**Kick-off: tracked robot chassis for teaching**

Schools and robot clubs ask us for a small skid-steered tracked chassis with a sprung ride, sold as a kit. They add their own battery, control board and sensors. We expect to sell 500 a year.

**Size and load**
- Within 600 x 320 x 110 mm, to fit school storage shelves.
- At most 3.0 kg without battery and electronics.
- Carries 5 kg on a flat, unobstructed area of at least 250 x 140 mm.

**Driving**
- 12 V supply, 40 W of rated motor power in total.
- Customers' boards give 3 A a channel. No motor may draw more, even stalled.
- Motor leads end in keyed two-pole XT30 plugs, to fit the leads that schools have.
- 0.3 to 0.5 m/s empty on a level floor, so that a pupil can walk beside it.
- With full payload it climbs 10 degrees and turns on the spot on a classroom floor for as long as the driver likes. On short grass it must turn for a few seconds at a time.
- With full payload, any one ground wheel can ride over a 5 mm ridge without reaching the end of its travel.
- At least 15 mm of clearance between the tracks, for cable covers.

**Use**
- Dry floors and dry grass; no washing.
- Pupils take it apart. Wheels, motors and tracks must come off with hand tools, and the working parts should stay in view.

**Cost**
- Parts and packing at no more than 140 euros a kit. Tooling has to earn its place at our volume.

**Who makes it**
- We are a small educational robot maker with sheet, press and machine shops of our own, and regular suppliers for mouldings, castings, printed parts, gears, electrics, fasteners and finishing.

# The design

## What the floor asks of the drive

I expect an own mass of about 2.6 kg. With 5 kg on top, the chassis weighs 7.6 kg, or 75 N.

Turning on the spot is the hardest regular duty, because the tracks scrub sideways. The ground wheels lie on average 131 mm from the middle, and the tracks are 240 mm apart. With sideways friction of 0.5 on a floor and a track drag of 0.2 of the weight, each side must push 0.5 x 75 x 131 / 240 + 0.2 x 75 / 2 = 28 N. Grass, with friction taken as 0.8, asks 40 N.

For strength I let one wheel of each track stand on a ridge: 75 / 4 = 19 N on one wheel.

## Four short tracks or two long ones

A sprocket of 14 teeth at 8.85 mm pitch moves the track 124 mm a turn, an effective radius of 19.7 mm.

| Layout | Result |
|---|---|
| Two long tracks, one 20 W motor each | 28 N x 19.7 mm = 0.55 N m a motor. Stall current is about 5.4 A, over the board's 3 A. |
| Two long tracks, a 10 W motor at each end | Current is fine and four idlers are saved, but a thrown track stops a whole side. |
| Four short tracks, one 10 W motor each | 0.28 N m a motor. A side still drives with one track off. |

I take four short tracks and pay for the extra idlers. All four loops have 65 links. About 10 mm separates the tracks in line.

The motors lie crosswise beyond the deck's ends, leaving 68 mm between their tails for wiring. The overall size is 535 x 280 x 91.5 mm.

## Torque against the gearmotor

A 37 mm, 12 V, 10 W gearmotor with 200 rpm free speed is estimated at 0.3 N m rated and 1.0 N m stalled, drawing 0.9 and 2.7 A.

| Duty, laden | Torque a motor |
|---|---|
| 10 degree slope, track drag taken as 0.2 of the weight | (13 + 15) N / 4 x 19.7 mm = 0.14 N m |
| Turn on a floor | 0.28 N m |
| Turn on grass | 0.40 N m, above the rating, so only for seconds |

A turned coupling carries the sprocket past the gearbox boss. The track pulls 21 mm beyond the boss, and the gearmotor's own shaft bearing takes that load.

## Sixteen wheels that move on their own

Paired rockers need half the pivots, but lift their mounting by half of every ridge. A torsion spring round each pivot adds its coils to the wheel's overhang. I choose a flat bell crank for each wheel, with an extension spring beside the frame.

- The wheel sits 24 mm from the pivot, 45 degrees below level at rest. It swings up 24 degrees, a rise of 8.4 mm.
- The spring has 0.6 mm wire, a 3.0 mm mean diameter and 33.25 coils: 81,000 x 0.6⁴ / (8 x 3³ x 33.25) = about 1.46 N/mm.
- Fitted 2.5 mm stretched, it pulls 3.7 N on a 16.2 mm lever, so the wheel lifts at 3.5 N. At full travel it pulls 14.5 N, and the wheel bottoms at about 12 N.
- The laden share is 75 / 16 = 4.7 N. The arm then rides at about 3 degrees, with 7.4 mm of rise left.

The idlers decide how far forward the front arms sit. With these arms 6 mm further back, the inner wheel of each front track would hit its idler at 24 degrees: the centres would come to about 33 mm, and both wheels are 36 mm across. A stop at 13 degrees would prevent that, but leave only 3.3 mm of rise when laden. Where the arms are, the centres stay √(31.6² + 21.6²) = 38.3 mm apart at 24 degrees, and these wheels have the full swing. The outermost front stop pins then swing up to the gearboxes, so all stop pins end 0.08 mm short of the frame's inner face. The arm's play can use that up, but the gearbox's chamfered face still lies 20.8 - 18 - 2.5 = 0.3 mm beside them.

All arms trail, so a bump pushes each wheel up and back when driving forward. The price is four different side frames. Laser cutting makes that a matter of files, not of tools.

The stop is a pin in the arm, running in a slot of the frame. Two PTFE washers take the tipping moment of the overhung wheel.

## Keeping the track on

The track is bought ready pinned, because each kit needs 260 links. Its guide horns run between the two discs of each wheel with 0.4 mm of play. Wheel discs stand 15 mm apart and sprocket discs 18 mm, which leaves 1.2 mm of each wheel rim on solid plate before the tooth windows.

The idler slides 5.5 mm in a slot. It takes up track on the upper run and on the slanting run below it, about 1.8 mm for each millimetre of slide. One link is therefore worth 8.85 / 1.8 = 4.9 mm, so a stretched track can be shortened by a link and set again.

## The deck as spine

Nothing but the deck joins front to rear. With the payload as a point in the middle, its bending moment is 24.5 N x 131 mm = 3.2 N m. Across the middle holes, 155 mm of 1.9 mm sheet remains: 3,210 / (155 x 1.9² / 6) = 34 MPa, far below the alloy's yield of about 190 MPa.

Stiffness matters more. The track units tilt by about 1.2 degrees, which costs their inner wheels 64 mm x tan 1.2° = 1.3 mm of travel. Springs fitted only 1.5 mm stretched would leave these wheels 6.2 - 1.3 = 4.9 mm, too little for the ridge. The anchor screws therefore sit 1 mm further from their arms than that. The outer wheels can then drop only 8.4 - 7.4 = 1.0 mm, so they reach their stops and the inner ones sink a little more. This leaves 8.4 - 128 mm x tan 1.2° = 5.7 mm, still to be tested with the payload off centre, at the price of a harder ride when empty. Steel of equal thickness would add nearly 1 kg to deck and frames and break the mass limit. Steel of 1 mm would fit the limit, but with 0.43 of the bending stiffness.

## What 500 kits mean for each piece

One kit holds 40 wheel discs and 16 arms, so 20,000 and 8,000 a year may carry press tools. Decks and frames cannot.

| Piece | Material | Process, and what it asks |
|---|---|---|
| Deck, sprocket discs | aluminium 5052-H32 | laser cut, anodised; flat outlines |
| Side frames | aluminium 5052-H32 | laser cut, one bend of 2 mm inside radius, tapped, anodised |
| Wheel discs | aluminium 5052-H32 | blanked, bearing seat reamed, anodised |
| Swing arms | aluminium 6061-T6 | blanked, pivot reamed, anodised |
| Couplings, idler spacers | aluminium 6061-T6 | turned; coupling also milled and tapped |
| Pivot bushes | brass C360 | turned |
| Wheel axles | stainless 303 | sawn from hexagon bar, turned, tapped |
| Arm pins, anchor screws | stainless 304 | cold headed; knurl, thread and groove rolled |
| Springs | spring steel | coiled, open hooks |

Moulded wheels would also suit 10,000 a year. I keep discs, standoffs and screws because pupils can see the bearings and take the wheel apart.

Gearmotors, shielded flanged bearings, track, washers, standoffs, plugs and standard screws are bought, as the chock will be.

## Leads

Each motor has a red and a black lead of 0.5 mm². They run beside the motor, then along the frame under its flange to an XT30 plug in a clip. The plug's mouth faces the open room under the deck.

## Building and servicing it

1. Build the wheels on their axles, tightening the outer disc last so that the bearings line up.
2. Fit arms, anchor screws and springs to each frame.
3. Add motor, sprocket, plug, wheels and idler.
4. Wrap the track, push in its closing pin and set the idler.
5. Screw the four units under the deck, then reset the idlers with the payload on.

Once its track is off, a road wheel comes off with one M4 screw from inside, while a spanner holds its hexagonal axle.

## Check against the brief

| Target | Verdict |
|---|---|
| 600 x 320 x 110 mm | Met: 535 x 280 x 91.5 over the screw heads |
| 3.0 kg | Met by estimate: 2.6 kg |
| 5 kg payload | Met with the payload centred: deck 34 MPa; arm 19 N x 23.5 mm / 3.5 mm³ = 128 MPa, or 1.8 x 128 = 230 with sideways scrub on grass, against 276 |
| 250 x 140 mm flat area | Met: 290 x 158 between the screw heads |
| 12 V, 40 W | Met as rated input: 4 x 10 W; at 0.3 N m a shaft gives about 4.4 W |
| 3 A a channel | Open: 2.7 A stalled by estimate, to be tested, but up to twice that when reversed at full speed. Buyers' boards must ramp this, and fuse each motor against a lasting stall; neither is agreed yet |
| XT30 plugs | Met: one keyed two-pole XT30U-M on each motor's leads |
| 0.3 to 0.5 m/s | Met by estimate: 0.41 at free speed, about 0.40 with track drag |
| 10 degree slope | Met by estimate: 0.14 of 0.3 N m |
| Turning on floor and grass | To be tested: 0.28 and 0.40 N m rest on assumed friction |
| 5 mm ridge | To be tested: with the payload centred every wheel has at least 5.7 mm left, but an off-centre payload takes some of it |
| 15 mm clearance | Met: 18.5 mm under the arms' wheel ends |
| Dry use | To be tested: bearings are shielded, track pins and gearboxes open to dust |
| Hand tools, parts in view | Met: keys, spanners, screwdriver and pin punch; bearings and arm pins stay pressed in |
| 500 a year | Not shown: press tools for wheel discs and arms, and heading and rolling tools for pins and anchor screws, must be priced against what they save |
| 140 euros | Not costed: parts, chock and packing must be quoted before release; served by bought track, lasered frames and blanked discs |

Weak spots that stay open:
- A drop that puts all 75 N on one wheel bends its arm for good: 128 x 75 / 19 = 505 MPa, well past yield. It needs arms of at least 1.9 x √(505 / 276) = 2.6 mm.
- Only friction damps the springs. If the laden chassis bounces, it needs dampers.
- Wear of the gearmotor's shaft bearing under the overhung sprocket needs a test, and the supplier's limit for side load.
- Fingers can be drawn in where track meets sprocket, with 1.0 N m / 19.7 mm = 51 N at stall. The model has no guards; they must be added.

The gravest: there is no brake, so the chassis can roll on a slope when unpowered, 7.6 kg of it towards a pupil's feet: at 10 degrees only a guessed 15 N of track drag holds it against 13 N. So a bought rubber chock, not in the model yet, must go in the box, which adds to the cost, with instructions to set it before the power goes off and to keep feet clear below a climbing chassis. It can't help if power fails on the climb: that takes a brake, or gears that hold 13 N x 19.7 mm / 4 = 0.064 N m.

I won't release the kit until these points are closed, the ridge has been tried with the payload off centre, and the chock has held the laden chassis on a 10 degree slope.

design.py (build123d, millimetres) builds the pieces and their assembly, and ends with product, the parts list, where each made piece names the folder of its shop programs. Part 1 of 2:

FILE: design.py
"""Four-track robot chassis with sprung road wheels. The front is -x, the left side is -y."""
import math
from functools import cache

from build123d import *


SHEET = 1.9  # the stock nearest 2 mm
M2, M2_5, M3, M4 = 2, 2.5, 3, 4
CLEAR_M3, CLEAR_M4, CLOSE_M4 = 3.4, 4.5, 4.2
THREAD_PITCH = {2: 0.4, 2.5: 0.45, 3: 0.5, 4: 0.7}
TAP_RUN_OUT, DRILL_POINT = 1.5, 118
WIDE_WASHER, WAVE_WASHER = (12, 4.3, 1), (7, 3.2, 0.5)  # outside, bore, thickness
WIDE_WASHER_T, WAVE_WASHER_T = WIDE_WASHER[2], WAVE_WASHER[2]
LEAD_IN = 0.3

# Track
PITCH, LINKS = 8.85, 65  # all four loops are alike
TRACK_W = 40
TRACK_Y = 120
KNUCKLE_R = 1.9
KNUCKLE_GAP = 0.2
KNUCKLE_EDGES = (2.5, 6.5, 12.3, 15, 17.5)  # from the middle outward, the two rows take turns
GROUSER_H = 3.6
GROUSER_BACK, GROUSER_TOP, GROUSER_FOOT = -0.8, (-0.5, 1.6), 3.6
GROUSER_HALF, GROUSER_END_SLOPE = 16, 0.8
RIB_YS, RIB_T, RIB_H, RIB_TOE = (2.7, 8.1, 11.8, 15), 0.9, 2.9, 0.4
POCKET_FROM, POCKET_DEPTH = 0.2, 1.1  # in each end of the grouser, between the outer ribs
EDGE_GAP = 1.4
WINDOW_W = 2.5
HORN_PLAY, HORN_L, HORN_T, HORN_H, HORN_DRAFT = 0.4, 4, 1.8, 3.2, 4  # the horns clear the sprocket's standoffs
PIN_D, PIN_HEAD_D, PIN_HEAD_H = 1.5, 2.4, 0.8
PIN_L = 2 * KNUCKLE_EDGES[-1]
SAG, SAG_R = 1.5, 3000  # of the upper run

# Wheels
WHEEL_D = 36
WHEEL_WINDOW_R, WHEEL_WINDOW_W, WHEEL_WINDOW_ARC = 11.5, 5, 52
WHEEL_BOLT_R = 8.3
STANDOFF_L, STANDOFF_AF = 15, 4.7  # the rims run on the links' plates, between the horns and the tooth windows
DISC_Y = STANDOFF_L / 2 + SHEET  # outer faces of the discs from the track's middle
BEARING_BORE, BEARING_D, BEARING_W = 4, 7, 2.5  # MF74ZZ
BEARING_FLANGE_D, BEARING_FLANGE_T, BEARING_INNER_D = 8.2, 0.6, 5
BEARING_SEAT, SEAT_LEAD_IN = BEARING_D - 0.01, 0.25  # light press fit; the flange and the axle keep the ring in
AXLE_AF, AXLE_SEAT_D, AXLE_SHOULDER_D = 7.938, 7.7, 4.8  # 5/16 inch hexagon bar, held by an 8 mm spanner
AXLE_OVER = 9.5  # where the chamfers run out, beyond the hexagon's corners
JOURNAL_D = BEARING_BORE - 0.01
END_PLAY = 0.3  # outlasts the tolerances of two sheets and a standoff
AXLE_M4_DEPTH, AXLE_END_THREAD, AXLE_END_DEPTH = 9, M2_5, 6
WHEEL_Z = GROUSER_H + KNUCKLE_R + WHEEL_D / 2
WRAP_R = math.hypot(WHEEL_D / 2 + KNUCKLE_R, PITCH / 2)  # of the pins, where links lie flat on a wheel

# Sprockets
TEETH = 14
PITCH_R = PITCH / 2 / math.sin(math.pi / TEETH)
ROOT_R = PITCH_R - KNUCKLE_R - 0.02
TIP_R = 21.7
TOOTH_FOOT, TOOTH_TIP, TOOTH_ROOT_FILLET = 4.2, 2, 1.5
SPROCKET_BOLT_R, SPROCKET_STANDOFF_L = 11, 18
SPROCKET_DISC_Y = SPROCKET_STANDOFF_L / 2 + SHEET
SPROCKET_WINDOW = [(9, -3.5), (11, -7.5), (14.5, -4.5), (15.3, 0), (14.5, 4.5), (11, 7.5), (9, 3.5)]
SPROCKET_X, DRIVE_Z = 244, 53.5
COUPLING_D, COUPLING_FLAT, COUPLING_PLAY = 12, 5, 0.15
COUPLING_M4_DEPTH = 8
SET_SCREW_AT, SET_SCREW_L = (4.1, 7.9), 4

# Gearmotor, 37 mm class
GEARBOX_D, GEARBOX_L, FACE_PLATE_T, SEAM = 37, 24, 3, 0.4
CAN_D, CAN_L, CAN_NECK, CAN_WALL = 33.5, 27, 1, 0.8
CAP_KEY_W, STAKE_W, STAKE_DEPTH = 3, 2.5, 0.7
CAP_T, CAP_BOSS_D, CAP_BOSS_H, CAP_NOSE_D, CAP_NOSE_H, CAP_PAD_H = 1, 10, 2, 6, 3.5, 0.4
TAB_R, TAB_W, TAB_T, TAB_H, TAB_TURN = 10.5, 2.8, 0.5, 5.5, 15
SHAFT_OFFSET, SHAFT_D, SHAFT_L, SHAFT_FLAT, SHAFT_FLAT_L = 7, 6, 15, 2.5, 12  # the 37GB520's 6 mm D shaft, 5.5 over the flat
BOSS_D, BOSS_L = 12, 6.5
MOTOR_BOLT_R, MOTOR_THREAD = 15.5, 4  # the 37 mm gearbox's six M3 holes
MOTOR_HOLES, MOTOR_SCREWS = range(30, 360, 60), (90, 210, 330)  # degrees from the shaft's side

# Suspension
ARM_L, ARM_ANGLE, ARM_LEG = 24, 45, 14
ARM_HUB_R, ARM_EYE_R, ARM_TIP_R, ARM_FILLET = 8, 5, 4, 6
ARM_DX, ARM_DZ = ARM_L * math.cos(math.radians(ARM_ANGLE)), ARM_L * math.sin(math.radians(ARM_ANGLE))
ARM_TRAVEL = 24
ARM_PITCH = 42.5
PIVOT_Z = WHEEL_Z + ARM_DZ
PIVOTS = {"front": [-83 - k * ARM_PITCH for k in range(4)], "rear": [51 + k * ARM_PITCH for k in range(4)]}  # the inner front wheels clear their idlers at full travel
# The pivot is greased, and two PTFE thrust washers take the moment of the overhung wheel
PIVOT_BORE, BUSH_PLAY, ARM_PLAY = 7, 0.06, 0.08  # the arm's play is on each side
BUSH_FLANGE_D, BUSH_FLANGE_T, BUSH_BORE = 11, 1, 4.1
THRUST_BORE, INNER_THRUST_T, OUTER_THRUST_T = 7.1, 1.5, 0.5  # the inner one keeps the spring off the frame
INNER_THRUST, OUTER_THRUST = (14, THRUST_BORE, INNER_THRUST_T), (BUSH_FLANGE_D, THRUST_BORE, OUTER_THRUST_T)
BUSH_L = INNER_THRUST_T + SHEET + 2 * ARM_PLAY + OUTER_THRUST_T + BUSH_FLANGE_T
# The arm pin's head is the stop, and runs in a slot of the frame; it ends inside the slot, clear of the gearbox
STOP_D, STOP_L, STOP_SLOT_W = 5, 3.4, 5.6
ARM_PIN_HOLE, ARM_PIN_TIGHT, ARM_PIN_EDGE = 4, 0.05, 0.2  # a knurled press fit
# The spring hangs between an eye in the arm's nose and a groove in the anchor screw
NOSE_L, NOSE_ANGLE, NOSE_R, NOSE_EYE_D = 18.5, 78, 2.1, 1.5
ANCHOR_DX, ANCHOR_DZ = 32.5, 26.7
ANCHOR_HEAD_D, ANCHOR_HEAD_H, ANCHOR_HEAD_EDGE, ANCHOR_KEY, ANCHOR_SOCKET = 5.5, 1.1, 0.8, 1.5, 0.8
POST_D, POST_L, GROOVE_D, GROOVE_W = 2.5, 4, 2, 0.8
ANCHOR_THREAD, ANCHOR_THREAD_L = M2, 2.5  # it is screwed home on its post's shoulder
ANCHOR_BLANK_D = round(ANCHOR_THREAD - 0.65 * THREAD_PITCH[ANCHOR_THREAD], 1)  # the shank before its thread is rolled
# The springs lie between the frame and the track's edge. At 1.5 N/mm a wheel lifts at 3.5 N, rides at 3 degrees laden and bottoms at 12 N
SPRING_WIRE, SPRING_D, SPRING_STRETCH = 0.6, 3.6, 2.5  # open wound, without initial tension
SPRING_COILS = 33.25  # the odd quarter turn crosses the hooks
HOOK_L, HOOK_ARC = 3.6, 170  # open hooks, whose mouths pass the arm's nose and the anchor's post
HOOK_R = (SPRING_D - SPRING_WIRE) / 2
HOOK_REACH = (GROOVE_D + SPRING_WIRE) / 2  # how far the hook's wire lies behind the anchor's axis

# Side frames
FRAME_Y = 94
FRAME_TIP, FRAME_NOSE, FRAME_TOP, FRAME_BOTTOM = 6, 255, 74, 39.5
TIP_RADIUS, NOSE_RADIUS, EAR_RADIUS, STEP_RADIUS = 10, 14, 20, 3
INNER_STEP_RADIUS = {"front": 6, "rear": 1}
EAR_START, EAR_LOW = 186, 27
LOBE_R = 7
FLANGE_FROM, FLANGE_TO, FLANGE_W, FLANGE_CORNER, BEND_R = 52, 207, 19, 3, 2
NOTCH_Y, NOTCH_D = 72.5, 7
BOSS_HOLE = 12.5
SPARE_HOLE_DZ = 10
TIP_HOLE_X, TIP_HOLE_D, TIP_SPARE_X = 14.5, 10, 16.5
IDLER_SLOT = (24.5, 30)  # sets the track's tension with the payload on, spans more than one link's worth, and keeps the tracks in line apart
SPACER_D = 12  # spreads the idler's pull over the frame

# Deck
DECK_L, DECK_W, DECK_TOP, DECK_CORNER = 290, 182, 87.5, 7
FLANGE_TOP = DECK_TOP - SHEET
BEND_Z = FLANGE_TOP - SHEET - BEND_R
ROW_XS, BOLT_Y = (67.5, 96.5), 82.5
FLANGE_HOLES = (*ROW_XS, *(FLANGE_FROM + FLANGE_TO - x for x in ROW_XS))
CABLE_HOLE_D, CABLE_HOLE_XS = 13, (-84, 0, 86)
DECK_HOLES = [(0, 14), (0, 50), (-ROW_XS[0], 12), (-ROW_XS[0], 31), (-100, 12), (-121, 31), (ROW_XS[0], 15), (105, 15),
              *((-x, y) for x in ROW_XS for y in (50, 61, 72)), *((x, 72) for x in ROW_XS), (-135.5, 83.5), (135.5, 83.5)]  # each on both sides
CROSS_SLOT = (32.5, 64.5)
END_SLOT_X, END_SLOT_L, END_SLOT_W = 134.5, 100, 4
CORNER_SLOT = ((117, 79), (132, 64))

# Motor leads, their XT30U plugs and the plugs' clips
LEAD_D, LEAD_BEND = 1.6, 7
PLUG_L, PLUG_W, PLUG_H, PLUG_WALL, PLUG_MOUTH = 10, 10.2, 5.2, 0.6, 6
PLUG_POLE_Y, PLUG_PIN_D, PLUG_CUP_D, PLUG_CUP_L = 2.5, 2, 3, 3.7
GRIP_X, GRIP_W, GRIP_DEPTH = 3, 1.2, 0.6  # a grip groove in each side of the plug
CLIP_L, CLIP_WALL, CLIP_BARB, CLIP_FOOT = 4, 1, 0.4, (10, 16)
PLUG_X, PLUG_Y, PLUG_Z = 112, 74, FLANGE_TOP - SHEET - CLIP_WALL - PLUG_H / 2  # the mouth faces the open room under the deck

# Places across the vehicle
WEB_IN = FRAME_Y - SHEET
ARM_Y = FRAME_Y + INNER_THRUST_T + ARM_PLAY
AXLE_Y = ARM_Y + SHEET
SPACER_L = AXLE_Y - FRAME_Y
AXLE_BODY = TRACK_Y - DISC_Y - BEARING_FLANGE_T - AXLE_Y
AXLE_L = AXLE_BODY + 2 * (DISC_Y + BEARING_FLANGE_T) + END_PLAY
AXLE_SEAT = [(AXLE_SEAT_D, 0), (AXLE_OVER, (AXLE_OVER - AXLE_SEAT_D) / 2)]  # diameter, and height above the seat
AXLE_JOURNAL = [(AXLE_OVER, AXLE_BODY - (AXLE_OVER - AXLE_SHOULDER_D) / 2), (AXLE_SHOULDER_D, AXLE_BODY), (JOURNAL_D, AXLE_BODY),
                (JOURNAL_D, AXLE_L - LEAD_IN), (JOURNAL_D - 2 * LEAD_IN, AXLE_L)]
COUPLING_Y = WEB_IN + BOSS_L + 0.5
COUPLING_L = TRACK_Y + SPROCKET_STANDOFF_L / 2 - COUPLING_Y
COUPLING_FLAT_FROM = TRACK_Y - SPROCKET_DISC_Y - 0.2 - COUPLING_Y
COUPLING_BORE, COUPLING_BORE_L = SHAFT_D + 0.02, SHAFT_L + 0.5  # takes the 37GB520's 6 mm D shaft

ENDS, SIDES = {"front": -1, "rear": 1}, {"left": -1, "right": 1}
BASE = (Align.CENTER, Align.CENTER, Align.MIN)
HANG = (Align.CENTER, Align.CENTER, Align.MAX)


def polar(r, degrees, centre=(0, 0)):
    return centre[0] + r * math.cos(math.radians(degrees)), centre[1] + r * math.sin(math.radians(degrees))


NOSE = polar(NOSE_L, NOSE_ANGLE)
SPRING_ENDS = (NOSE[0], ARM_Y + SHEET / 2, NOSE[1]), (ANCHOR_DX, FRAME_Y + POST_L / 2, ANCHOR_DZ)  # x and z from the pivot
SPRING_L = math.dist(*SPRING_ENDS) + HOOK_REACH


def vertices_at(sketch, *points):
    return [v for v in sketch.vertices() if any(math.dist((v.X, v.Y), p) < 0.01 for p in points)]


# ---------------------------------------------------------------- sheet pieces
def deck_plan():
    with BuildSketch() as plan:
        Rectangle(DECK_L, DECK_W)
        chamfer(plan.vertices(), DECK_CORNER)
        fillet(plan.vertices(), STEP_RADIUS)
        with Locations(*[(x, 0) for x in CABLE_HOLE_XS]):
            Circle(CABLE_HOLE_D / 2, mode=Mode.SUBTRACT)
        with Locations(*[(x, s * y) for x, y in DECK_HOLES for s in (-1, 1)]):
            Circle(CLEAR_M3 / 2, mode=Mode.SUBTRACT)
        with Locations(*[(e * x, s * BOLT_Y) for x in ROW_XS for e in (-1, 1) for s in (-1, 1)]):
            Circle(CLEAR_M4 / 2, mode=Mode.SUBTRACT)
        with Locations(*[(x, s * sum(CROSS_SLOT) / 2) for x in ROW_XS for s in (-1, 1)]):
            SlotCenterToCenter(CROSS_SLOT[1] - CROSS_SLOT[0], CLEAR_M3, rotation=90, mode=Mode.SUBTRACT)
        with Locations((-END_SLOT_X, 0), (END_SLOT_X, 0)):
            SlotOverall(END_SLOT_L, END_SLOT_W, rotation=90, mode=Mode.SUBTRACT)
        (x0, y0), (x1, y1) = CORNER_SLOT
        for e in (-1, 1):
            for s in (-1, 1):
                SlotCenterPoint((e * (x0 + x1) / 2, s * (y0 + y1) / 2), (e * x1, s * y1), CLEAR_M3, mode=Mode.SUBTRACT)
    return plan.sketch


def make_deck():
    with BuildPart() as deck:
        extrude(deck_plan(), SHEET)
    return deck.part


def anchors(end):
    return [(x + ANCHOR_DX, PIVOT_Z + ANCHOR_DZ) for x in PIVOTS[end]]


def motor_holes(end, angles):
    return [(ENDS[end] * x, z) for x, z in (polar(MOTOR_BOLT_R, a, (SPROCKET_X - SHAFT_OFFSET, DRIVE_Z)) for a in angles)]


def web_plan(end):
    """The upright part of a side frame up to its bend, in x and height."""
    e = ENDS[end]
    tip = [(e * FRAME_TIP, FRAME_BOTTOM), (e * FRAME_TIP, FRAME_TOP)]
    steps = [(e * FLANGE_FROM, FRAME_TOP), (e * FLANGE_TO, FRAME_TOP)]
    nose = [(e * FRAME_NOSE, FRAME_TOP), (e * FRAME_NOSE, EAR_LOW)]
    corners = [*tip, steps[0], (e * FLANGE_FROM, BEND_Z), (e * FLANGE_TO, BEND_Z), steps[1], *nose, (e * EAR_START, FRAME_BOTTOM)]
    stop_play = math.degrees((STOP_SLOT_W - STOP_D) / 2 / ARM_LEG)
    with BuildSketch() as plan:
        Polygon(*corners[::-e], align=None)
        fillet(vertices_at(plan, *tip), TIP_RADIUS)
        for corner, radius in zip(nose + steps, (NOSE_RADIUS, EAR_RADIUS, INNER_STEP_RADIUS[end], STEP_RADIUS)):
            fillet(vertices_at(plan, corner), radius)
        with Locations(*[(x, PIVOT_Z) for x in PIVOTS[end]]):
            Circle(LOBE_R)
            Circle(CLOSE_M4 / 2, mode=Mode.SUBTRACT)
        for x in PIVOTS[end]:
            with BuildLine(mode=Mode.PRIVATE) as way:
                CenterArc((x, PIVOT_Z), ARM_LEG, 90 + stop_play, ARM_TRAVEL - 2 * stop_play)
            SlotArc(way.edge(), STOP_SLOT_W, mode=Mode.SUBTRACT)
        with Locations((e * SPROCKET_X, DRIVE_Z)):
            Circle(BOSS_HOLE / 2, mode=Mode.SUBTRACT)
        with Locations((e * TIP_HOLE_X, DRIVE_Z)):
            Circle(TIP_HOLE_D / 2, mode=Mode.SUBTRACT)
        spare = [(e * x, DRIVE_Z + s * SPARE_HOLE_DZ) for x, s in ((SPROCKET_X, 1), (SPROCKET_X, -1), (TIP_SPARE_X, 1))]
        with Locations(*motor_holes(end, MOTOR_HOLES), *spare):
            Circle(CLEAR_M3 / 2, mode=Mode.SUBTRACT)
        with Locations((e * sum(IDLER_SLOT) / 2, DRIVE_Z)):
            SlotCenterToCenter(IDLER_SLOT[1] - IDLER_SLOT[0], CLEAR_M4, mode=Mode.SUBTRACT)
    return plan.sketch


def flange_plan(end):
    """The flat part of a frame's flange, in x and the distance from the frame's outer face."""
    e, start = ENDS[end], SHEET + BEND_R
    with BuildSketch() as plan:
        with Locations((e * (FLANGE_FROM + FLANGE_TO) / 2, (start + FLANGE_W) / 2)):
            Rectangle(FLANGE_TO - FLANGE_FROM, FLANGE_W - start)
        fillet(plan.vertices().group_by(Axis.Y)[-1], FLANGE_CORNER)
        with Locations(*[(e * x, FRAME_Y - BOLT_Y) for x in FLANGE_HOLES]):
            Circle(CLEAR_M4 / 2, mode=Mode.SUBTRACT)
        with Locations(*[(e * x, FRAME_Y - NOTCH_Y) for x in FLANGE_HOLES]):
            Circle(NOTCH_D / 2, mode=Mode.SUBTRACT)
    return plan.sketch


def side_frame(end, side):
    """Outer face at y = 0; a left frame has its flange toward +y."""
    web, flange = Plane.XZ * web_plan(end), Pos(Z=FLANGE_TOP) * flange_plan(end)
    with BuildPart() as frame:
        extrude(web, SHEET, dir=(0, 1, 0))
        extrude(flange, SHEET, dir=(0, 0, -1))
        with BuildSketch(Plane.YZ.offset(ENDS[end] * (FLANGE_FROM + FLANGE_TO) / 2)):
            with Locations((SHEET + BEND_R, BEND_Z)):
                Circle(BEND_R + SHEET)
                Circle(BEND_R, mode=Mode.SUBTRACT)
                Rectangle(BEND_R + SHEET, BEND_R + SHEET, align=(Align.MAX, Align.MIN), mode=Mode.INTERSECT)
        extrude(amount=(FLANGE_TO - FLANGE_FROM) / 2, both=True)
        with BuildSketch(Plane.XZ):
            with Locations(*anchors(end)):
                Circle(ANCHOR_THREAD / 2)
        extrude(amount=-SHEET, mode=Mode.SUBTRACT)
        if side == "right":
            mirror(about=Plane.XZ, mode=Mode.REPLACE)
    return frame.part


def make_front_left_frame():
    return side_frame("front", "left")


def make_front_right_frame():
    return side_frame("front", "right")


def make_rear_left_frame():
    return side_frame("rear", "left")


def make_rear_right_frame():
    return side_frame("rear", "right")


def arm_outline():
    hub, eye, tip, nose = ((0, 0), ARM_HUB_R), ((ARM_DX, -ARM_DZ), ARM_EYE_R), ((0, ARM_LEG), ARM_TIP_R), (NOSE, NOSE_R)
    with BuildSketch() as plan:
        for centre, r in (hub, eye, tip, nose):
            with Locations(centre):
                Circle(r)
        for (a, big), (b, small) in ((hub, eye), (hub, tip), (hub, nose), (tip, nose)):  # flanks that touch both rounds
            angle, lean = math.degrees(math.atan2(b[1] - a[1], b[0] - a[0])), math.degrees(math.acos((big - small) / math.dist(a, b)))
            Polygon(polar(big, angle - lean, a), polar(small, angle - lean, b), polar(small, angle + lean, b), polar(big, angle + lean, a), align=None)
        fillet(plan.vertices().sort_by_distance((*polar(ARM_HUB_R, (NOSE_ANGLE - ARM_ANGLE) / 2), 0))[0], ARM_FILLET)
    return plan.sketch


def make_swing_arm():
    with BuildPart() as arm:
        extrude(arm_outline(), SHEET)
        Hole(PIVOT_BORE / 2)
        with Locations((ARM_DX, -ARM_DZ)):
            Hole(CLOSE_M4 / 2)
        with Locations((0, ARM_LEG)):
            Hole(ARM_PIN_HOLE / 2)
        with Locations(NOSE):
            Hole(NOSE_EYE_D / 2)
    return arm.part


def wheel_windows():
    with BuildSketch() as plan:
        for middle in (60, 180, 300):
            with BuildLine(mode=Mode.PRIVATE) as way:
                CenterArc((0, 0), WHEEL_WINDOW_R, middle - WHEEL_WINDOW_ARC / 2, WHEEL_WINDOW_ARC)
            SlotArc(way.edge(), WHEEL_WINDOW_W)
    return plan.sketch


def make_wheel_disc():
    with BuildPart() as disc:
        Cylinder(WHEEL_D / 2, SHEET, align=BASE)
        extrude(wheel_windows(), SHEET, dir=(0, 0, 1), mode=Mode.SUBTRACT)
        with Locations((0, 0, SHEET)):
            CounterSinkHole(BEARING_SEAT / 2, BEARING_SEAT / 2 + SEAT_LEAD_IN, counter_sink_angle=90)
        with PolarLocations(WHEEL_BOLT_R, 3):
            Hole(CLEAR_M3 / 2)
    return disc.part


def sprocket_plan():
    """A tooth gap and a screw hole lie on +x."""
    foot = math.sqrt(ROOT_R**2 - (TOOTH_FOOT / 2) ** 2)
    with BuildSketch() as plan:
        Circle(ROOT_R)
        with PolarLocations(0, TEETH, start_angle=180 / TEETH):
            Polygon((foot, -TOOTH_FOOT / 2), (TIP_R, -TOOTH_TIP / 2), (TIP_R, TOOTH_TIP / 2), (foot, TOOTH_FOOT / 2), align=None)
        fillet([v for v in plan.vertices() if abs(math.hypot(v.X, v.Y) - ROOT_R) < 0.01 and abs(v.Y) > 0.01], TOOTH_ROOT_FILLET)
        with PolarLocations(0, 3, start_angle=60):
            Polygon(*SPROCKET_WINDOW, align=None, mode=Mode.SUBTRACT)
        with PolarLocations(SPROCKET_BOLT_R, 3):
            Circle(CLEAR_M3 / 2, mode=Mode.SUBTRACT)
    return plan.sketch


def make_outer_sprocket_disc():
    with BuildPart() as disc:
        extrude(sprocket_plan(), SHEET)
        Hole(CLOSE_M4 / 2)
    return disc.part


def make_inner_sprocket_disc():
    with BuildPart() as disc:
        extrude(sprocket_plan(), SHEET)
        with BuildSketch():  # D hole for the coupling
            Circle(COUPLING_D / 2 + COUPLING_PLAY)
            with Locations((-COUPLING_FLAT - COUPLING_PLAY, 0)):
                Rectangle(COUPLING_D, COUPLING_D, align=(Align.MAX, Align.CENTER), mode=Mode.SUBTRACT)
        extrude(amount=SHEET, mode=Mode.SUBTRACT)
    return disc.part


# ---------------------------------------------------------------- turned, headed and coiled pieces
def drilled(d, depth):
    """The room of a drilled hole, from z = 0 downward."""
    with BuildPart(mode=Mode.PRIVATE) as room:
        with BuildSketch(Plane.XZ):
            Polygon((0, 0), (0, -depth - d / 2 / math.tan(math.radians(DRILL_POINT / 2))), (d / 2, -depth), (d / 2, 0), align=None)
        revolve(axis=Axis.Z)
    return room.part


def tapped(d, depth):
    with BuildPart(mode=Mode.PRIVATE) as room:
        add(drilled(d - THREAD_PITCH[d], depth + TAP_RUN_OUT))
        Cylinder(d / 2, depth, align=HANG)
    return room.part


def make_coupling():
    """The motor's end at z = 0; flat and set screws toward -x."""
    with BuildPart() as coupling:
        Cylinder(COUPLING_D / 2, COUPLING_L, align=BASE)
        add(drilled(COUPLING_BORE, COUPLING_BORE_L), rotation=(180, 0, 0), mode=Mode.SUBTRACT)
        chamfer([e for e in coupling.edges().filter_by(GeomType.CIRCLE) if not 0.1 < e.center().Z < COUPLING_L - 0.1], LEAD_IN)
        Hole((M4 - THREAD_PITCH[M4]) / 2)
        with Locations((0, 0, COUPLING_L)):
            Cylinder(M4 / 2, COUPLING_M4_DEPTH, align=HANG, mode=Mode.SUBTRACT)
        with Locations((-COUPLING_FLAT, 0, COUPLING_FLAT_FROM)):
            Box(COUPLING_D, COUPLING_D, COUPLING_L, align=(Align.MAX, Align.CENTER, Align.MIN), mode=Mode.SUBTRACT)
        with BuildSketch(Plane.YZ):
            with Locations(*[(0, z) for z in SET_SCREW_AT]):
                Circle(M3 / 2)
        extrude(amount=-COUPLING_D, mode=Mode.SUBTRACT)
    return coupling.part


def make_wheel_axle():
    """The arm's end at z = 0. Journal and shoulder suit two MF74ZZ bearings."""
    with BuildPart() as axle:
        with BuildSketch():
            RegularPolygon(AXLE_AF / 2, 6, major_radius=False)
        extrude(amount=AXLE_L)
        with BuildSketch(Plane.XZ):
            Polygon((0, 0), *((d / 2, z) for d, z in AXLE_SEAT + AXLE_JOURNAL), (0, AXLE_L), align=None)
        revolve(axis=Axis.Z, mode=Mode.INTERSECT)
        add(tapped(M4, AXLE_M4_DEPTH), rotation=(180, 0, 0), mode=Mode.SUBTRACT)
        with Locations((0, 0, AXLE_L)):
            add(tapped(AXLE_END_THREAD, AXLE_END_DEPTH), mode=Mode.SUBTRACT)
    return axle.part


def make_pivot_bush():
    """The flange, under the screw's head, at z = 0; the other end bears on the frame."""
    with BuildPart() as bush:
        Cylinder(BUSH_FLANGE_D / 2, BUSH_FLANGE_T, align=BASE)
        Cylinder((PIVOT_BORE - BUSH_PLAY) / 2, BUSH_L, align=BASE)
        chamfer(bush.edges().filter_by(GeomType.CIRCLE).sort_by(Axis.Z)[-1], LEAD_IN)
        Hole(BUSH_BORE / 2)
    return bush.part


def make_idler_spacer():
    with BuildPart() as spacer:
        Cylinder(SPACER_D / 2, SPACER_L, align=BASE)
        Hole(CLOSE_M4 / 2)
    return spacer.part


def arm_pin_profile():
    """(radius, z) from the stop's end round to the tip."""
    stop, shank, edge = STOP_D / 2, (ARM_PIN_HOLE + ARM_PIN_TIGHT) / 2, ARM_PIN_EDGE
    return [(0, -STOP_L), (stop - edge, -STOP_L), (stop, edge - STOP_L), (stop, 0), (shank, 0), (shank, SHEET), (shank - edge, SHEET + LEAD_IN), (0, SHEET + LEAD_IN)]


def make_arm_pin():
    """The shoulder, against the arm's inner face, at z = 0."""
    with BuildPart() as pin:
        with BuildSketch(Plane.XZ):
            Polygon(*arm_pin_profile(), align=None)
        revolve(axis=Axis.Z)
    return pin.part


def make_anchor_screw():
    """The shoulder, against the frame, at z = 0; the rolled thread ends a pitch short of it."""
    run_out = THREAD_PITCH[ANCHOR_THREAD]
    with BuildPart() as part:
        with Locations((0, 0, POST_L)):
            Cylinder(ANCHOR_HEAD_D / 2, ANCHOR_HEAD_H, align=BASE)
        fillet(part.edges().sort_by(Axis.Z)[-1], ANCHOR_HEAD_EDGE)
        Cylinder(POST_D / 2, POST_L, align=BASE)
        with BuildSketch(Plane.XZ):
            with Locations((POST_D / 2, POST_L / 2)):
                Rectangle(POST_D - GROOVE_D, GROOVE_W)
        revolve(axis=Axis.Z, mode=Mode.SUBTRACT)
        Cylinder(ANCHOR_BLANK_D / 2, run_out, align=HANG)
        with Locations((0, 0, -run_out)):
            Cylinder(ANCHOR_THREAD / 2, ANCHOR_THREAD_L - run_out, align=HANG)
        with BuildSketch(Plane.XY.offset(POST_L + ANCHOR_HEAD_H)):
            RegularPolygon(ANCHOR_KEY / 2, 6, major_radius=False)
        extrude(amount=-ANCHOR_SOCKET, mode=Mode.SUBTRACT)
    return part.part


def make_spring():
    """Along z from 0, from the wire of the arm's hook, which lies along x, to that of the anchor's, which lies along y."""
    with BuildPart() as spring:
        for plane in (Plane.XZ, Plane((0, 0, SPRING_L), x_dir=(0, 1, 0), z_dir=(-1, 0, 0))):
            with BuildLine(plane) as wire:
                Line((HOOK_R, HOOK_L + SPRING_WIRE), (HOOK_R, HOOK_R))
                CenterArc((0, HOOK_R), HOOK_R, 0, -HOOK_ARC)
            with BuildSketch(Plane(wire.line @ 0, x_dir=plane.x_dir, z_dir=wire.line % 0)):
                Circle(0.47 * SPRING_WIRE)
            sweep(path=wire.line)
        with BuildSketch(Plane.XY.offset(HOOK_L)):
            Circle(SPRING_D / 2)
            Circle(SPRING_D / 2 - SPRING_WIRE, mode=Mode.SUBTRACT)
        extrude(amount=SPRING_L - 2 * HOOK_L)
        Box(2 * SPRING_D, 2 * SPRING_D, SPRING_L, align=BASE, mode=Mode.INTERSECT)
    return spring.part


# ---------------------------------------------------------------- track
def knuckle_bands(row):
    """(y from, y to) of each knuckle: row 0 lies under the grouser, row 1 a pitch further."""
    edges = [-y for y in KNUCKLE_EDGES[::-1]] + list(KNUCKLE_EDGES)
    inset = lambda y: 0 if abs(y) == KNUCKLE_EDGES[-1] else KNUCKLE_GAP / 2
    return [(a + inset(a), b - inset(b)) for a, b in list(zip(edges, edges[1:]))[row::2]]


def across(y):
    """Sketch plane of the link's side view; it extrudes toward -y."""
    return Plane.XZ.offset(-y)


@cache
def track_link():
    """One link with its headed pin: hinge axes at x = 0 and PITCH, the tread toward +z."""
    room = KNUCKLE_R + KNUCKLE_GAP
    window_y, horn_y = (SPROCKET_STANDOFF_L + SHEET) / 2, (STANDOFF_L - HORN_T) / 2 - HORN_PLAY
    with BuildPart() as link:
        with Locations((PITCH / 2, 0, 0)):
            Box(PITCH - 2 * room, TRACK_W, KNUCKLE_R, align=HANG)
        edge_w = TRACK_W / 2 - KNUCKLE_EDGES[-1] - KNUCKLE_GAP
        with Locations(*[(PITCH / 2, s * (TRACK_W - edge_w) / 2, 0) for s in (-1, 1)]):
            Box(PITCH - 2 * EDGE_GAP, edge_w, KNUCKLE_R, align=HANG)
        # grouser, its ends sloped, hollowed for the next link's knuckles
        with BuildSketch(across(0)):
            Polygon((GROUSER_BACK, 0), (GROUSER_FOOT, 0), (GROUSER_TOP[1], GROUSER_H), (GROUSER_TOP[0], GROUSER_H), (GROUSER_BACK, room), align=None)
        grouser = extrude(amount=GROUSER_HALF, both=True, mode=Mode.PRIVATE)
        with BuildSketch(Plane.YZ):
            Trapezoid(2 * GROUSER_HALF, GROUSER_H, math.degrees(math.atan2(GROUSER_H, GROUSER_END_SLOPE)), align=(Align.CENTER, Align.MIN))
        add(grouser & extrude(amount=PITCH, both=True, mode=Mode.PRIVATE))
        for y in (s * y for y in RIB_YS for s in (-1, 1)):
            with BuildSketch(across(y)):
                Polygon((GROUSER_TOP[1], 0), (PITCH - room, 0), (PITCH - room, RIB_TOE), (GROUSER_TOP[1], RIB_H), align=None)
            extrude(amount=RIB_T / 2, both=True)
        with Locations(*[(POCKET_FROM, s * (RIB_YS[-2] + RIB_YS[-1]) / 2, GROUSER_H) for s in (-1, 1)]):
            Box(GROUSER_FOOT, RIB_YS[-1] - RIB_YS[-2] - RIB_T, POCKET_DEPTH, align=(Align.MIN, Align.CENTER, Align.MAX), mode=Mode.SUBTRACT)
        for y0, y1 in knuckle_bands(1):
            with BuildSketch(across(y1 + KNUCKLE_GAP)):
                Circle(room)
            extrude(amount=y1 - y0 + 2 * KNUCKLE_GAP, mode=Mode.SUBTRACT)
        # knuckles, each with its neck to the plate
        for row, way in ((0, 1), (1, -1)):
            for y0, y1 in knuckle_bands(row):
                with BuildSketch(across(y1)):
                    with Locations((row * PITCH, 0)):
                        Circle(KNUCKLE_R)
                    with Locations((row * PITCH + way * room / 2, -KNUCKLE_R / 2)):
                        Rectangle(room, KNUCKLE_R)
                extrude(amount=y1 - y0)
        # windows for the sprocket's teeth
        for s in (-1, 1):
            with BuildSketch(across(s * window_y)):
                Polygon((0, -KNUCKLE_R), (PITCH, -KNUCKLE_R), (PITCH, GROUSER_H), (KNUCKLE_R, GROUSER_H), (KNUCKLE_R, 0), (0, 0), align=None)
                Circle(KNUCKLE_R, mode=Mode.SUBTRACT)
            extrude(amount=WINDOW_W / 2, both=True, mode=Mode.SUBTRACT)
        # guide horns, which run between the discs
        with BuildSketch(Plane.XY.offset(-KNUCKLE_R)):
            with Locations((PITCH / 2, -horn_y), (PITCH / 2, horn_y)):
                Rectangle(HORN_L, HORN_T)
        extrude(amount=-HORN_H, taper=HORN_DRAFT)
        # the pin, which passes through the last link's knuckles too
        Cylinder(PIN_D / 2, PIN_L, rotation=(90, 0, 0))
        with BuildSketch(across(-PIN_L / 2)):
            Circle(PIN_HEAD_D / 2)
        extrude(amount=PIN_HEAD_H)
    return link.part


def solve(f, low, high):
    """Where the rising function f is zero."""
    for _ in range(40):
        middle = (low + high) / 2
        low, high = (middle, high) if f(middle) < 0 else (low, middle)
    return low


def pin_line(end, idler_x):
    """The line of the pins round the wheels, anticlockwise from the first pin on the ground: its length, and the point at a distance along it."""
    middle, ground = sum(PIVOTS[end]) / 4 + ARM_DX, PITCH * math.ceil(3 * ARM_PITCH / PITCH)  # whole links lie under the road wheels
    low = [(middle + way * ground / 2, GROUSER_H + WRAP_R, WRAP_R) for way in (-1, 1)]
    raised = sorted([(ENDS[end] * SPROCKET_X, DRIVE_Z, PITCH_R), (ENDS[end] * idler_x, DRIVE_Z, WRAP_R)], reverse=True)
    sag = ((raised[0][0] + raised[1][0]) / 2, DRIVE_Z + (PITCH_R + WRAP_R) / 2 - SAG + SAG_R, -SAG_R)
    wheels = [*low, raised[0], sag, raised[1]]
    pairs = list(zip(wheels, wheels[1:] + wheels[:1]))
    normals = [math.degrees(math.atan2(b[1] - a[1], b[0] - a[0]) - math.acos((a[2] - b[2]) / math.dist(a[:2], b[:2]))) for a, b in pairs]
    spans = []
    for (a, b), normal, onward in zip(pairs, normals, normals[1:] + normals[:1]):
        p, q, wrap = polar(a[2], normal, a), polar(b[2], normal, b), (onward - normal) % math.copysign(360, b[2])
        spans.append((math.dist(p, q), lambda s, p=p, normal=normal: polar(s, normal + 90, p)))
        spans.append((math.radians(wrap) * b[2], lambda s, b=b, normal=normal: polar(b[2], normal + math.degrees(s / b[2]), b)))
    length = sum(span for span, _ in spans)

    def point(s):
        s %= length
        for span, at in spans:
            if s <= span:
                return at(s)
            s -= span
    return length, point


@cache
def track(end):
    """The idler's distance from the middle at which the loop is taut, and the places of its pins."""
    def laid(idler_x):
        length, point = pin_line(end, idler_x)
        run = [0]
        for _ in range(LINKS):
            run.append(solve(lambda s: math.dist(point(s), point(run[-1])) - PITCH, run[-1], run[-1] + 1.5 * PITCH))
        return run[-1] - run[0] - length, [point(s) for s in run[:-1]]
    idler_x = solve(lambda x: laid(x)[0], *IDLER_SLOT)
    return idler_x, laid(idler_x)[1]


def track_loop(end):
    """The closed chain as it lies round the wheels, its middle at y = 0."""
    pins, frames = track(end)[1], []
    for (u, v), (u_next, v_next) in zip(pins, pins[-1:] + pins[:-1]):
        frames.append(Plane((u, 0, v), x_dir=(u_next - u, 0, v_next - v), z_dir=(v - v_next, 0, u_next - u)))
    link = track_link()
    with BuildPart() as loop:
        with Locations(*frames):
            add(link, clean=False)
    return loop.part


def make_front_track():
    return track_loop("front")


def make_rear_track():
    return track_loop("rear")


# ---------------------------------------------------------------- bought pieces
def make_gearbox():
    """The face at z = 0, the output on the z axis, the body toward -x."""
    with BuildPart() as box:
        with Locations((-SHAFT_OFFSET, 0, 0)):
            Cylinder(GEARBOX_D / 2, GEARBOX_L, align=HANG)
        chamfer(box.edges().filter_by(GeomType.CIRCLE), 0.5)
        with BuildSketch(Plane.XY.offset(-FACE_PLATE_T)):  # the seam between face plate and sleeve
            with Locations((-SHAFT_OFFSET, 0)):
                Circle(GEARBOX_D / 2 + SEAM)
                Circle(GEARBOX_D / 2 - SEAM, mode=Mode.SUBTRACT)
        extrude(amount=-SEAM, mode=Mode.SUBTRACT)
        Cylinder(BOSS_D / 2, BOSS_L, align=BASE)
        chamfer(box.edges().filter_by(GeomType.CIRCLE).sort_by(Axis.Z)[-1], 1)
        Cylinder(SHAFT_D / 2 + 0.02, 2 * BOSS_L, mode=Mode.SUBTRACT)
        with Locations(*[polar(MOTOR_BOLT_R, a, (-SHAFT_OFFSET, 0)) for a in MOTOR_HOLES]):
            Cylinder(M3 / 2, MOTOR_THREAD, align=HANG, mode=Mode.SUBTRACT)
    return box.part


def make_output_shaft():
    with BuildPart() as shaft:
        with Locations((0, 0, -BOSS_L)):
            Cylinder(SHAFT_D / 2, 2 * BOSS_L + SHAFT_L, align=BASE)
        chamfer(shaft.edges().sort_by(Axis.Z)[-1], LEAD_IN)
        with Locations((-SHAFT_FLAT, 0, BOSS_L + SHAFT_L - SHAFT_FLAT_L)):
            Box(SHAFT_D, SHAFT_D, SHAFT_L, align=(Align.MAX, Align.CENTER, Align.MIN), mode=Mode.SUBTRACT)
    return shaft.part


def cap_outline():
    """The end cap lies inside the can's rim: two keys sit in notches of the rim, and the rim is staked over it at four places."""
    with BuildSketch(mode=Mode.PRIVATE) as plan:
        Circle(CAN_D / 2 - CAN_WALL)
        Rectangle(CAN_D + CAN_WALL, CAP_KEY_W)
        Circle(CAN_D / 2, mode=Mode.INTERSECT)
        with PolarLocations(CAN_D / 2 - CAN_WALL, 4, start_angle=45):
            Rectangle(2 * STAKE_DEPTH, STAKE_W, mode=Mode.SUBTRACT)
    return plan.sketch


def make_motor_can():
    """The gearbox's end at z = 0."""
    seat = Pos(Z=CAN_L) * cap_outline()
    with BuildPart() as can:
        Cylinder(CAN_D / 2, CAN_L + CAP_T, align=BASE)
        fillet(can.edges().sort_by(Axis.Z)[0], CAN_NECK)
        extrude(seat, CAP_T, dir=(0, 0, 1), mode=Mode.SUBTRACT)
    return can.part


def make_motor_end_cap():
    outline = cap_outline()
    with BuildPart() as cap:
        extrude(outline, CAP_T, dir=(0, 0, 1))
        Cylinder(CAP_BOSS_D / 2, CAP_T + CAP_BOSS_H, align=BASE)
        Cylinder(CAP_NOSE_D / 2, CAP_T + CAP_NOSE_H, align=BASE)
        fillet(cap.edges().filter_by(GeomType.CIRCLE).sort_by(Axis.Z)[-1], 1)
        with BuildSketch(Plane.XY.offset(CAP_T)):  # brush holders
            with PolarLocations(TAB_R, 2):
                Circle(TAB_W)
            with Locations(*[(e * (TAB_R - 1), s * 4.5) for e in (-1, 1) for s in (-1, 1)]):
                Circle(1.5)
        extrude(amount=CAP_PAD_H)
        with BuildSketch(Plane.XY.offset(CAP_T + CAP_NOSE_H)):
            Circle(1.2)
        extrude(amount=-1, mode=Mode.SUBTRACT)
        with BuildSketch():  # vents
            with PolarLocations(CAN_D / 2 - 2, 2):
                Circle(1)
        extrude(amount=CAP_T, mode=Mode.SUBTRACT)
    return cap.part


def make_motor_tab():
    with BuildPart() as tab:
        with BuildSketch(Plane.YZ) as plan:
            Rectangle(TAB_W, TAB_H, align=(Align.CENTER, Align.MIN))
            fillet(plan.vertices().group_by(Axis.Y)[-1], 1)
            with Locations((0, TAB_H - TAB_W / 2)):
                Circle(0.6, mode=Mode.SUBTRACT)
        extrude(amount=TAB_T / 2, both=True)
    return tab.part


def make_plug():
    """About the middle of its body; the keyed mouth faces -x, the sleeved solder cups +x."""
    poles = (-PLUG_POLE_Y, 0), (PLUG_POLE_Y, 0)
    with BuildPart() as plug:
        Box(PLUG_L, PLUG_W, PLUG_H)
        with BuildSketch(Plane.YZ.offset(PLUG_L / 2)):
            with Locations(*poles):
                Circle(PLUG_CUP_D / 2)
        extrude(amount=PLUG_CUP_L)
        with BuildSketch(Plane.YZ.offset(-PLUG_L / 2)) as opening:
            Rectangle(PLUG_W - 2 * PLUG_WALL, PLUG_H - 2 * PLUG_WALL)
            chamfer(opening.vertices().group_by(Axis.X)[0], 1)  # the key
            with Locations(*poles):
                Circle(PLUG_PIN_D / 2, mode=Mode.SUBTRACT)
        extrude(amount=PLUG_MOUTH, mode=Mode.SUBTRACT)
        with Locations((GRIP_X, -PLUG_W / 2, 0), (GRIP_X, PLUG_W / 2, 0)):
            Box(GRIP_W, 2 * GRIP_DEPTH, PLUG_H, mode=Mode.SUBTRACT)
    return plug.part


def make_plug_clip():
    """About the plug's middle; the adhesive foot is on top. The plug snaps in from below, and ribs in its grooves hold it against mating and parting."""
    inside, outside, low = PLUG_W / 2, PLUG_W / 2 + CLIP_WALL, -PLUG_H / 2
    with BuildPart() as clip:
        with BuildSketch(Plane.YZ.offset(GRIP_X)):
            Polygon((inside, PLUG_H / 2), (inside, low), (inside - CLIP_BARB, low), (inside, low - CLIP_WALL), (outside, low - CLIP_WALL), (outside, PLUG_H / 2), align=None)
        extrude(amount=CLIP_L / 2, both=True)
        with Locations((GRIP_X, inside, 0)):
            Box(GRIP_W - 0.2, 2 * (GRIP_DEPTH - 0.1), PLUG_H)
        mirror(about=Plane.XZ)
        with Locations((GRIP_X - CLIP_L / 2, 0, PLUG_H / 2)):
            Box(*CLIP_FOOT, CLIP_WALL, align=(Align.MIN, Align.CENTER, Align.MIN))
    return clip.part


def make_bearing_outer_ring():
    """The flange stands on z = 0."""
    with BuildPart() as ring:
        Cylinder(BEARING_FLANGE_D / 2, BEARING_FLANGE_T, align=BASE)
        Cylinder(BEARING_D / 2, BEARING_W - BEARING_FLANGE_T, align=HANG)
        Hole(BEARING_INNER_D / 2 + 0.02)
    return ring.part


def make_bearing_inner_ring():
    with BuildPart() as ring:
        with Locations((0, 0, BEARING_FLANGE_T)):
            Cylinder(BEARING_INNER_D / 2, BEARING_W, align=HANG)
        Hole(BEARING_BORE / 2)
    return ring.part


def standoff(length):
    with BuildPart() as part:
        with BuildSketch():
            RegularPolygon(STANDOFF_AF / 2, 6, major_radius=False, rotation=30)
            Circle(M3 / 2, mode=Mode.SUBTRACT)
        extrude(amount=length)
    return part.part


# thread: head diameter, head height, key or recess
CAP_HEADS, PAN_HEADS = {3: (5.5, 3, 2.5), 4: (7, 4, 3)}, {2.5: (5, 2.1, 2.6), 3: (5.6, 2.4, 3)}
LOCK_NUT_AF, LOCK_NUT_HEX, LOCK_NUT_H, LOCK_NUT_COLLAR = 7, 3.2, 5, 6.6


def screw(d, length, heads, edge, cross=False):
    head_d, head_h, key = heads[d]
    with BuildPart() as part:
        Cylinder(head_d / 2, head_h, align=BASE)
        fillet(part.edges().sort_by(Axis.Z)[-1], edge * head_h)
        Cylinder(d / 2, length, align=HANG)
        with BuildSketch(Plane.XY.offset(head_h)):
            if cross:
                Rectangle(key, key / 4)
                Rectangle(key / 4, key)
            else:
                RegularPolygon(key / 2, 6, major_radius=False)
        extrude(amount=-0.55 * head_h, mode=Mode.SUBTRACT)
    return part.part


def cap_screw(d, length):
    return screw(d, length, CAP_HEADS, 0.1)


def pan_screw(d, length):
    return screw(d, length, PAN_HEADS, 0.55, cross=True)


def make_set_screw():
    with BuildPart() as part:
        Cylinder(M3 / 2, SET_SCREW_L, align=HANG)
        chamfer(part.edges().sort_by(Axis.Z)[0], 0.35)
        with BuildSketch():
            RegularPolygon(0.75, 6, major_radius=False)
        extrude(amount=-1.2, mode=Mode.SUBTRACT)
    return part.part


def make_lock_nut():
    with BuildPart() as part:
        with BuildSketch():
            RegularPolygon(LOCK_NUT_AF / 2, 6, major_radius=False)
        extrude(amount=LOCK_NUT_HEX)
        Cylinder(LOCK_NUT_COLLAR / 2, LOCK_NUT_H, align=BASE)
        chamfer(part.edges().filter_by(GeomType.CIRCLE).sort_by(Axis.Z)[-1], 0.5)
        Hole(M4 / 2)
    return part.part


def washer(outside, bore, thickness):
    with BuildPart() as part:
        Cylinder(outside / 2, thickness, align=BASE)
        Hole(bore / 2)
    return part.part


# ---------------------------------------------------------------- putting it together
# Angles of the first screw of each wheel: four road wheels, the idler, the sprocket
TURNS = {"front": (45, 45, 110, 115, 110, 60), "rear": (27, 115, 118, 50, 70, 95)}
UP, DOWN = [0, 0, 1], [0, 0, -1]
places, bodies = {}, {"hull": []}
joints, joins, stops, couples, springs, drives, cables, order, rolling = ([] for _ in range(9))


def put(piece, place, body="hull"):
    """Notes a copy's place and body, and gives its name."""
    places.setdefault(piece, []).append(place)
    name = f"{piece}-{len(places[piece])}"
    bodies.setdefault(body, []).append(name)
    return name


def facing(s, x, y, z, way=1, turn=0):
    """A place y from the middle on side s, its z axis outward (way 1) or inward (-1), turned from +x toward +z."""
    c, n = polar(1, turn)
    return Plane((x, s * y, z), x_dir=(c, 0, n), z_dir=(0, s * way, 0)).location


def step(copies, way, distance):
    return {"put": copies if isinstance(copies, list) else [copies], "from": way, "travel": distance}


def hinge(name, on, s, x, y, z, **more):
    joints.append({"name": name, "type": "hinge", "on": on, "moves": name, "at": [x, s * y, z], "axis": [0, 1, 0], **more})


def disc_pair(body, s, x, z, turn, pieces, bolt_r, length):
    """Two discs on three standoffs: the discs' names, the steps that stand the standoffs on the inner one, and the step for the outer one's screws."""
    out, inward = [0, s, 0], [0, -s, 0]
    spots = [(*polar(bolt_r, turn + a, (x, z)), turn + a) for a in (0, 120, 240)]
    inner, outer = (put(disc, facing(s, x, TRACK_Y + way * length / 2, z, way, turn), body) for disc, way in zip(pieces, (-1, 1)))
    standoffs = [put(pieces[2], facing(s, u, TRACK_Y - length / 2, v, 1, a), body) for u, v, a in spots]
    inner_screws, outer_screws = ([put("Disc screw", facing(s, u, TRACK_Y + way * (length / 2 + SHEET), v, way), body) for u, v, _ in spots] for way in (-1, 1))
    return inner, outer, [step(standoffs, out, 5), step(inner_screws, inward, 10)], step(outer_screws, out, 10)

def wheel(name, carrier, s, x, z, turn):
    """A wheel, built aside; gives its discs. It is screwed up on its axle, which lines up the two bearings."""
    out = [0, s, 0]
    inner, outer, stand, screw_up = disc_pair(name, s, x, z, turn, ("Wheel disc", "Wheel disc", "Standoff"), WHEEL_BOLT_R, STANDOFF_L)
    steps = [{"put": [put("Wheel axle", facing(s, x, AXLE_Y, z), carrier)]}]
    for half, disc, way, more in ((f"{name} inner half", inner, -1, stand), (f"{name} outer half", outer, 1, [])):
        place = facing(s, x, TRACK_Y + way * DISC_Y, z, way)
        rings = [put("Bearing outer ring", place, name), put("Bearing inner ring", place, carrier)]
        joins.append([rings[0], disc, "press"])
        order.append({"group": half, "steps": [{"put": [disc]}, step(rings, [0, s * way, 0], 5), *more]})
        steps.append(step("@" + half, out, 25))
    steps += [step(put("Axle end screw", facing(s, x, AXLE_Y + AXLE_L, z), carrier), out, 8), screw_up]
    order.append({"group": name, "steps": steps})
    hinge(name, carrier, s, x, TRACK_Y, z)
    return inner, outer


def suspension(module, frame, end, s, k):
    """One arm with its pivot and spring: the steps."""
    name, x, out, inward = f"{module} arm {k + 1}", PIVOTS[end][k], [0, s, 0], [0, -s, 0]
    tip, anchor, head_y = (x, PIVOT_Z + ARM_LEG), anchors(end)[k], FRAME_Y + BUSH_L
    arm = put("Swing arm", Plane((x, s * (ARM_Y + SHEET / 2) + SHEET / 2, PIVOT_Z), x_dir=(1, 0, 0), z_dir=(0, -1, 0)).location, name)
    pin = put("Arm pin", facing(s, tip[0], ARM_Y, tip[1]), name)
    joins.append([pin, arm, "press"])
    order.append({"group": name, "steps": [{"put": [arm]}, step(pin, inward, 6)]})
    order.append({"group": f"{name} on its bush", "steps": [
        {"put": [put("Pivot bush", facing(s, x, head_y, PIVOT_Z, -1))]},
        step(put("Outer thrust washer", facing(s, x, head_y - BUSH_FLANGE_T, PIVOT_Z, -1)), inward, 5),
        step("@" + name, inward, 5),
        step(put("Inner thrust washer", facing(s, x, FRAME_Y, PIVOT_Z)), inward, 5),
        step(put("Pivot screw", facing(s, x, head_y, PIVOT_Z)), out, 16)]})
    lock_nut = put("Lock nut", facing(s, x, WEB_IN, PIVOT_Z, -1))
    anchor_screw = put("Anchor screw", facing(s, anchor[0], FRAME_Y, anchor[1]))
    start, finish = ([x + dx, s * y, PIVOT_Z + dz] for dx, y, dz in SPRING_ENDS)
    along = Vector(finish) - Vector(start)
    spring = put("Spring", Plane(start, x_dir=along.cross(Vector(inward)).cross(along), z_dir=along).location)
    springs.append({"copy": spring, "from": [name, start], "to": ["hull", finish]})
    hinge(name, "hull", s, x, ARM_Y + SHEET / 2, PIVOT_Z, axis=[0, -1, 0], range=[0, ARM_TRAVEL])
    stops.extend({"joint": name, "at": at, "between": [pin, frame]} for at in (0, ARM_TRAVEL))
    # One hook is threaded through the arm's eye from the frame's side; the spring is stretched, and the other is hung in the anchor's groove
    return [step(f"@{name} on its bush", out, 12), step(lock_nut, inward, 8), step(anchor_screw, out, 6), {"put": [spring], "in_place": "threaded"}]


def leads(e, s, tabs):
    """A motor's two leads: from its tabs along the can to the frame, up under the flange, and to the plug's solder cups."""
    beside, ahead = SPROCKET_X - SHAFT_OFFSET - GEARBOX_D / 2 - 1.5 * LEAD_D, [-e, 0, 0]
    wall, cups = WEB_IN - BEND_R - LEAD_D, PLUG_Y + PLUG_L / 2 + PLUG_CUP_L
    for tab, k, colour in zip(sorted(tabs, key=lambda p: p.Z), (-1, 1), ("black", "red")):
        apart, pole = k * (LEAD_D + 0.2) / 2, PLUG_X - k * PLUG_POLE_Y
        way = [(e * tab.X - TAB_T / 2, s * tab.Y, tab.Z, ahead),
               (beside + apart + LEAD_BEND, s * tab.Y, tab.Z, ahead),
               (beside + apart, s * tab.Y + LEAD_BEND, DRIVE_Z + 2 * apart, [0, s, 0]),
               (beside + apart, wall - 1.5 * LEAD_BEND, DRIVE_Z + 2 * apart, [0, s, 0]),
               (beside + apart, wall, DRIVE_Z + 1.5 * LEAD_BEND, [0, 0, 1]),
               (FLANGE_TO - LEAD_BEND, wall, PLUG_Z + apart, ahead),
               (FLANGE_HOLES[3], wall, PLUG_Z + apart, ahead),
               (pole + wall - cups, wall, PLUG_Z + apart, ahead),
               (pole, cups, PLUG_Z, [0, -s, 0])]
        cables.append({"d": LEAD_D, "finish": f"{colour} plastic", "through": [["hull", [e * x, s * y, z], heading] for x, y, z, heading in way]})


def drive(module, end, s, pins):
    """Gearmotor and sprocket: the sprocket's discs, and the steps."""
    e, name, out, inward = ENDS[end], f"{module} sprocket", [0, s, 0], [0, -s, 0]
    x, centre, outward = e * SPROCKET_X, e * (SPROCKET_X - SHAFT_OFFSET), 90 - 90 * e
    gap = next(math.degrees(math.atan2(v - DRIVE_Z, u - x)) for u, v in pins if abs(math.dist((u, v), (x, DRIVE_Z)) - PITCH_R) < 0.001)
    turn = gap + round((TURNS[end][5] - gap) * TEETH / 360) * 360 / TEETH
    gearbox = put("Gearbox", facing(s, x, WEB_IN, DRIVE_Z, 1, outward))
    shaft = put("Output shaft", facing(s, x, WEB_IN, DRIVE_Z, 1, turn), name)
    can = put("Motor can", facing(s, centre, WEB_IN - GEARBOX_L, DRIVE_Z, -1, -s * TAB_TURN))
    back = facing(s, centre, WEB_IN - GEARBOX_L - CAN_L, DRIVE_Z, -1, -s * TAB_TURN)
    cap = put("Motor end cap", back)
    tabs = [put("Motor tab", back * Pos(way * TAB_R, 0, CAP_T + CAP_PAD_H)) for way in (-1, 1)]
    leads(e, s, [(back * Pos(way * TAB_R, 0, CAP_T + CAP_PAD_H + TAB_H - TAB_W / 2)).position for way in (-1, 1)])
    washers = [put("Wave washer", facing(s, u, FRAME_Y, v)) for u, v in motor_holes(end, MOTOR_SCREWS)]  # the gearbox takes 3 mm of screw at most
    screws = [put("Motor screw", facing(s, u, FRAME_Y + WAVE_WASHER_T, v)) for u, v in motor_holes(end, MOTOR_SCREWS)]
    inner, outer, stand, screw_up = disc_pair(name, s, x, DRIVE_Z, turn, ("Inner sprocket disc", "Outer sprocket disc", "Sprocket standoff"),
                                              SPROCKET_BOLT_R, SPROCKET_STANDOFF_L)
    steps = [{"put": [inner]}, *stand, step(outer, out, 5), screw_up]
    seat = facing(s, x, COUPLING_Y, DRIVE_Z, 1, turn)
    steps.append(step(put("Coupling", seat, name), inward, 22))
    steps.append(step(put("M4 screw", facing(s, x, TRACK_Y + SPROCKET_DISC_Y, DRIVE_Z), name), out, 10))
    order.append({"group": name, "steps": steps})
    set_screws = [put("Set screw", seat * Pos(-SHAFT_FLAT - SET_SCREW_L, 0, z) * Rot(0, -90, 0), name) for z in SET_SCREW_AT]
    hinge(name, "hull", s, x, WEB_IN, DRIVE_Z)
    # A 12 V, 5000 rpm motor through 25:1 at 70% gives 0.39 N m for each ampere over its idle 0.12 A: the torques are estimates for 0.9 A and 2.7 A.
    # Laden, a 10 degree slope asks 0.14 N m and a turn on the spot 0.28; on grass 0.40, for seconds at a time.
    drives.append({"joint": name, "by": [gearbox, shaft], "rated": 0.3, "peak": 1.0, "speed": 1200, "brake": False})
    u, v = polar(-1, turn)
    return (inner, outer), [step([gearbox, shaft, can, cap, *tabs], inward, 25), step(washers, out, 5), step(screws, out, 8), step("@" + name, out, 20),
                            step(set_screws, [u, 0, v], 6)]


def track_module(end, side):
    module, e, s = f"{end} {side}", ENDS[end], SIDES[side]
    out, inward = [0, s, 0], [0, -s, 0]
    idler_x, pins = track(end)
    frame = put(f"{module.capitalize()} frame", Pos(0, s * FRAME_Y, 0))
    steps = [{"put": [frame]}]
    for k in range(4):
        steps += suspension(module, frame, end, s, k)
    sprocket_discs, drive_steps = drive(module, end, s, pins)
    clip, plug = (put(piece, Pos(e * PLUG_X, s * PLUG_Y, PLUG_Z) * Rot(0, 0, 90 * s)) for piece in ("Plug clip", "Plug"))
    joins.extend([[clip, frame, "glue"], [plug, clip, "snap"]])
    steps += [*drive_steps, step(clip, DOWN, 10), step(plug, DOWN, 10)]
    discs = {}
    for k, x in enumerate(PIVOTS[end]):
        name, arm = f"{module} wheel {k + 1}", f"{module} arm {k + 1}"
        discs[name] = wheel(name, arm, s, x + ARM_DX, WHEEL_Z, TURNS[end][k])
        steps += [step("@" + name, out, 30), step(put("M4 screw", facing(s, x + ARM_DX, ARM_Y, WHEEL_Z, -1), arm), inward, 10)]
    name, x = f"{module} idler", e * idler_x
    discs[name] = wheel(name, "hull", s, x, DRIVE_Z, TURNS[end][4])
    steps += [step(put("Idler spacer", facing(s, x, FRAME_Y, DRIVE_Z)), out, 5), step("@" + name, out, 30),
              step(put("Wide washer", facing(s, x, WEB_IN, DRIVE_Z, -1)), inward, 5), step(put("Pivot screw", facing(s, x, WEB_IN - WIDE_WASHER_T, DRIVE_Z, -1)), inward, 16)]
    belt = put(f"{end.capitalize()} track", Pos(0, s * TRACK_Y, 0))
    steps.append({"put": [belt], "in_place": "wound"})
    for name, row in ((f"{module} wheel 1", 0), (f"{module} wheel 4", 0), (f"{module} idler", 1)):  # those that the track wraps; it lies on both rows of discs
        couples.append({"follows": name, "drive": f"{module} sprocket", "between": [discs[name][row], sprocket_discs[row]], "belt": belt})
    rolling.append([f"{module} sprocket", sprocket_discs[1]])
    order.append({"group": module, "steps": steps})


if __name__ == "__main__":
    deck = put("Deck", Pos(Z=FLANGE_TOP))
    for end in ENDS:
        for side in SIDES:
            track_module(end, side)
    order.append({"put": [deck]})
    for end, e in ENDS.items():
        for side, s in SIDES.items():
            spots = [(e * x, s * BOLT_Y) for x in ROW_XS]
            order += [step(f"@{end} {side}", DOWN, 20), step([put("Deck screw", Pos(*spot, DECK_TOP)) for spot in spots], UP, 12),
                      {"put": [put("Lock nut", Pos(*spot, FLANGE_TOP - SHEET) * Rot(180, 0, 0)) for spot in spots], "path": [[0, 0, -10], [0, -s * 20, 0], [0, 0, -75]]}]

    def copies(piece, shape):
        return [place * shape for place in places[piece]]
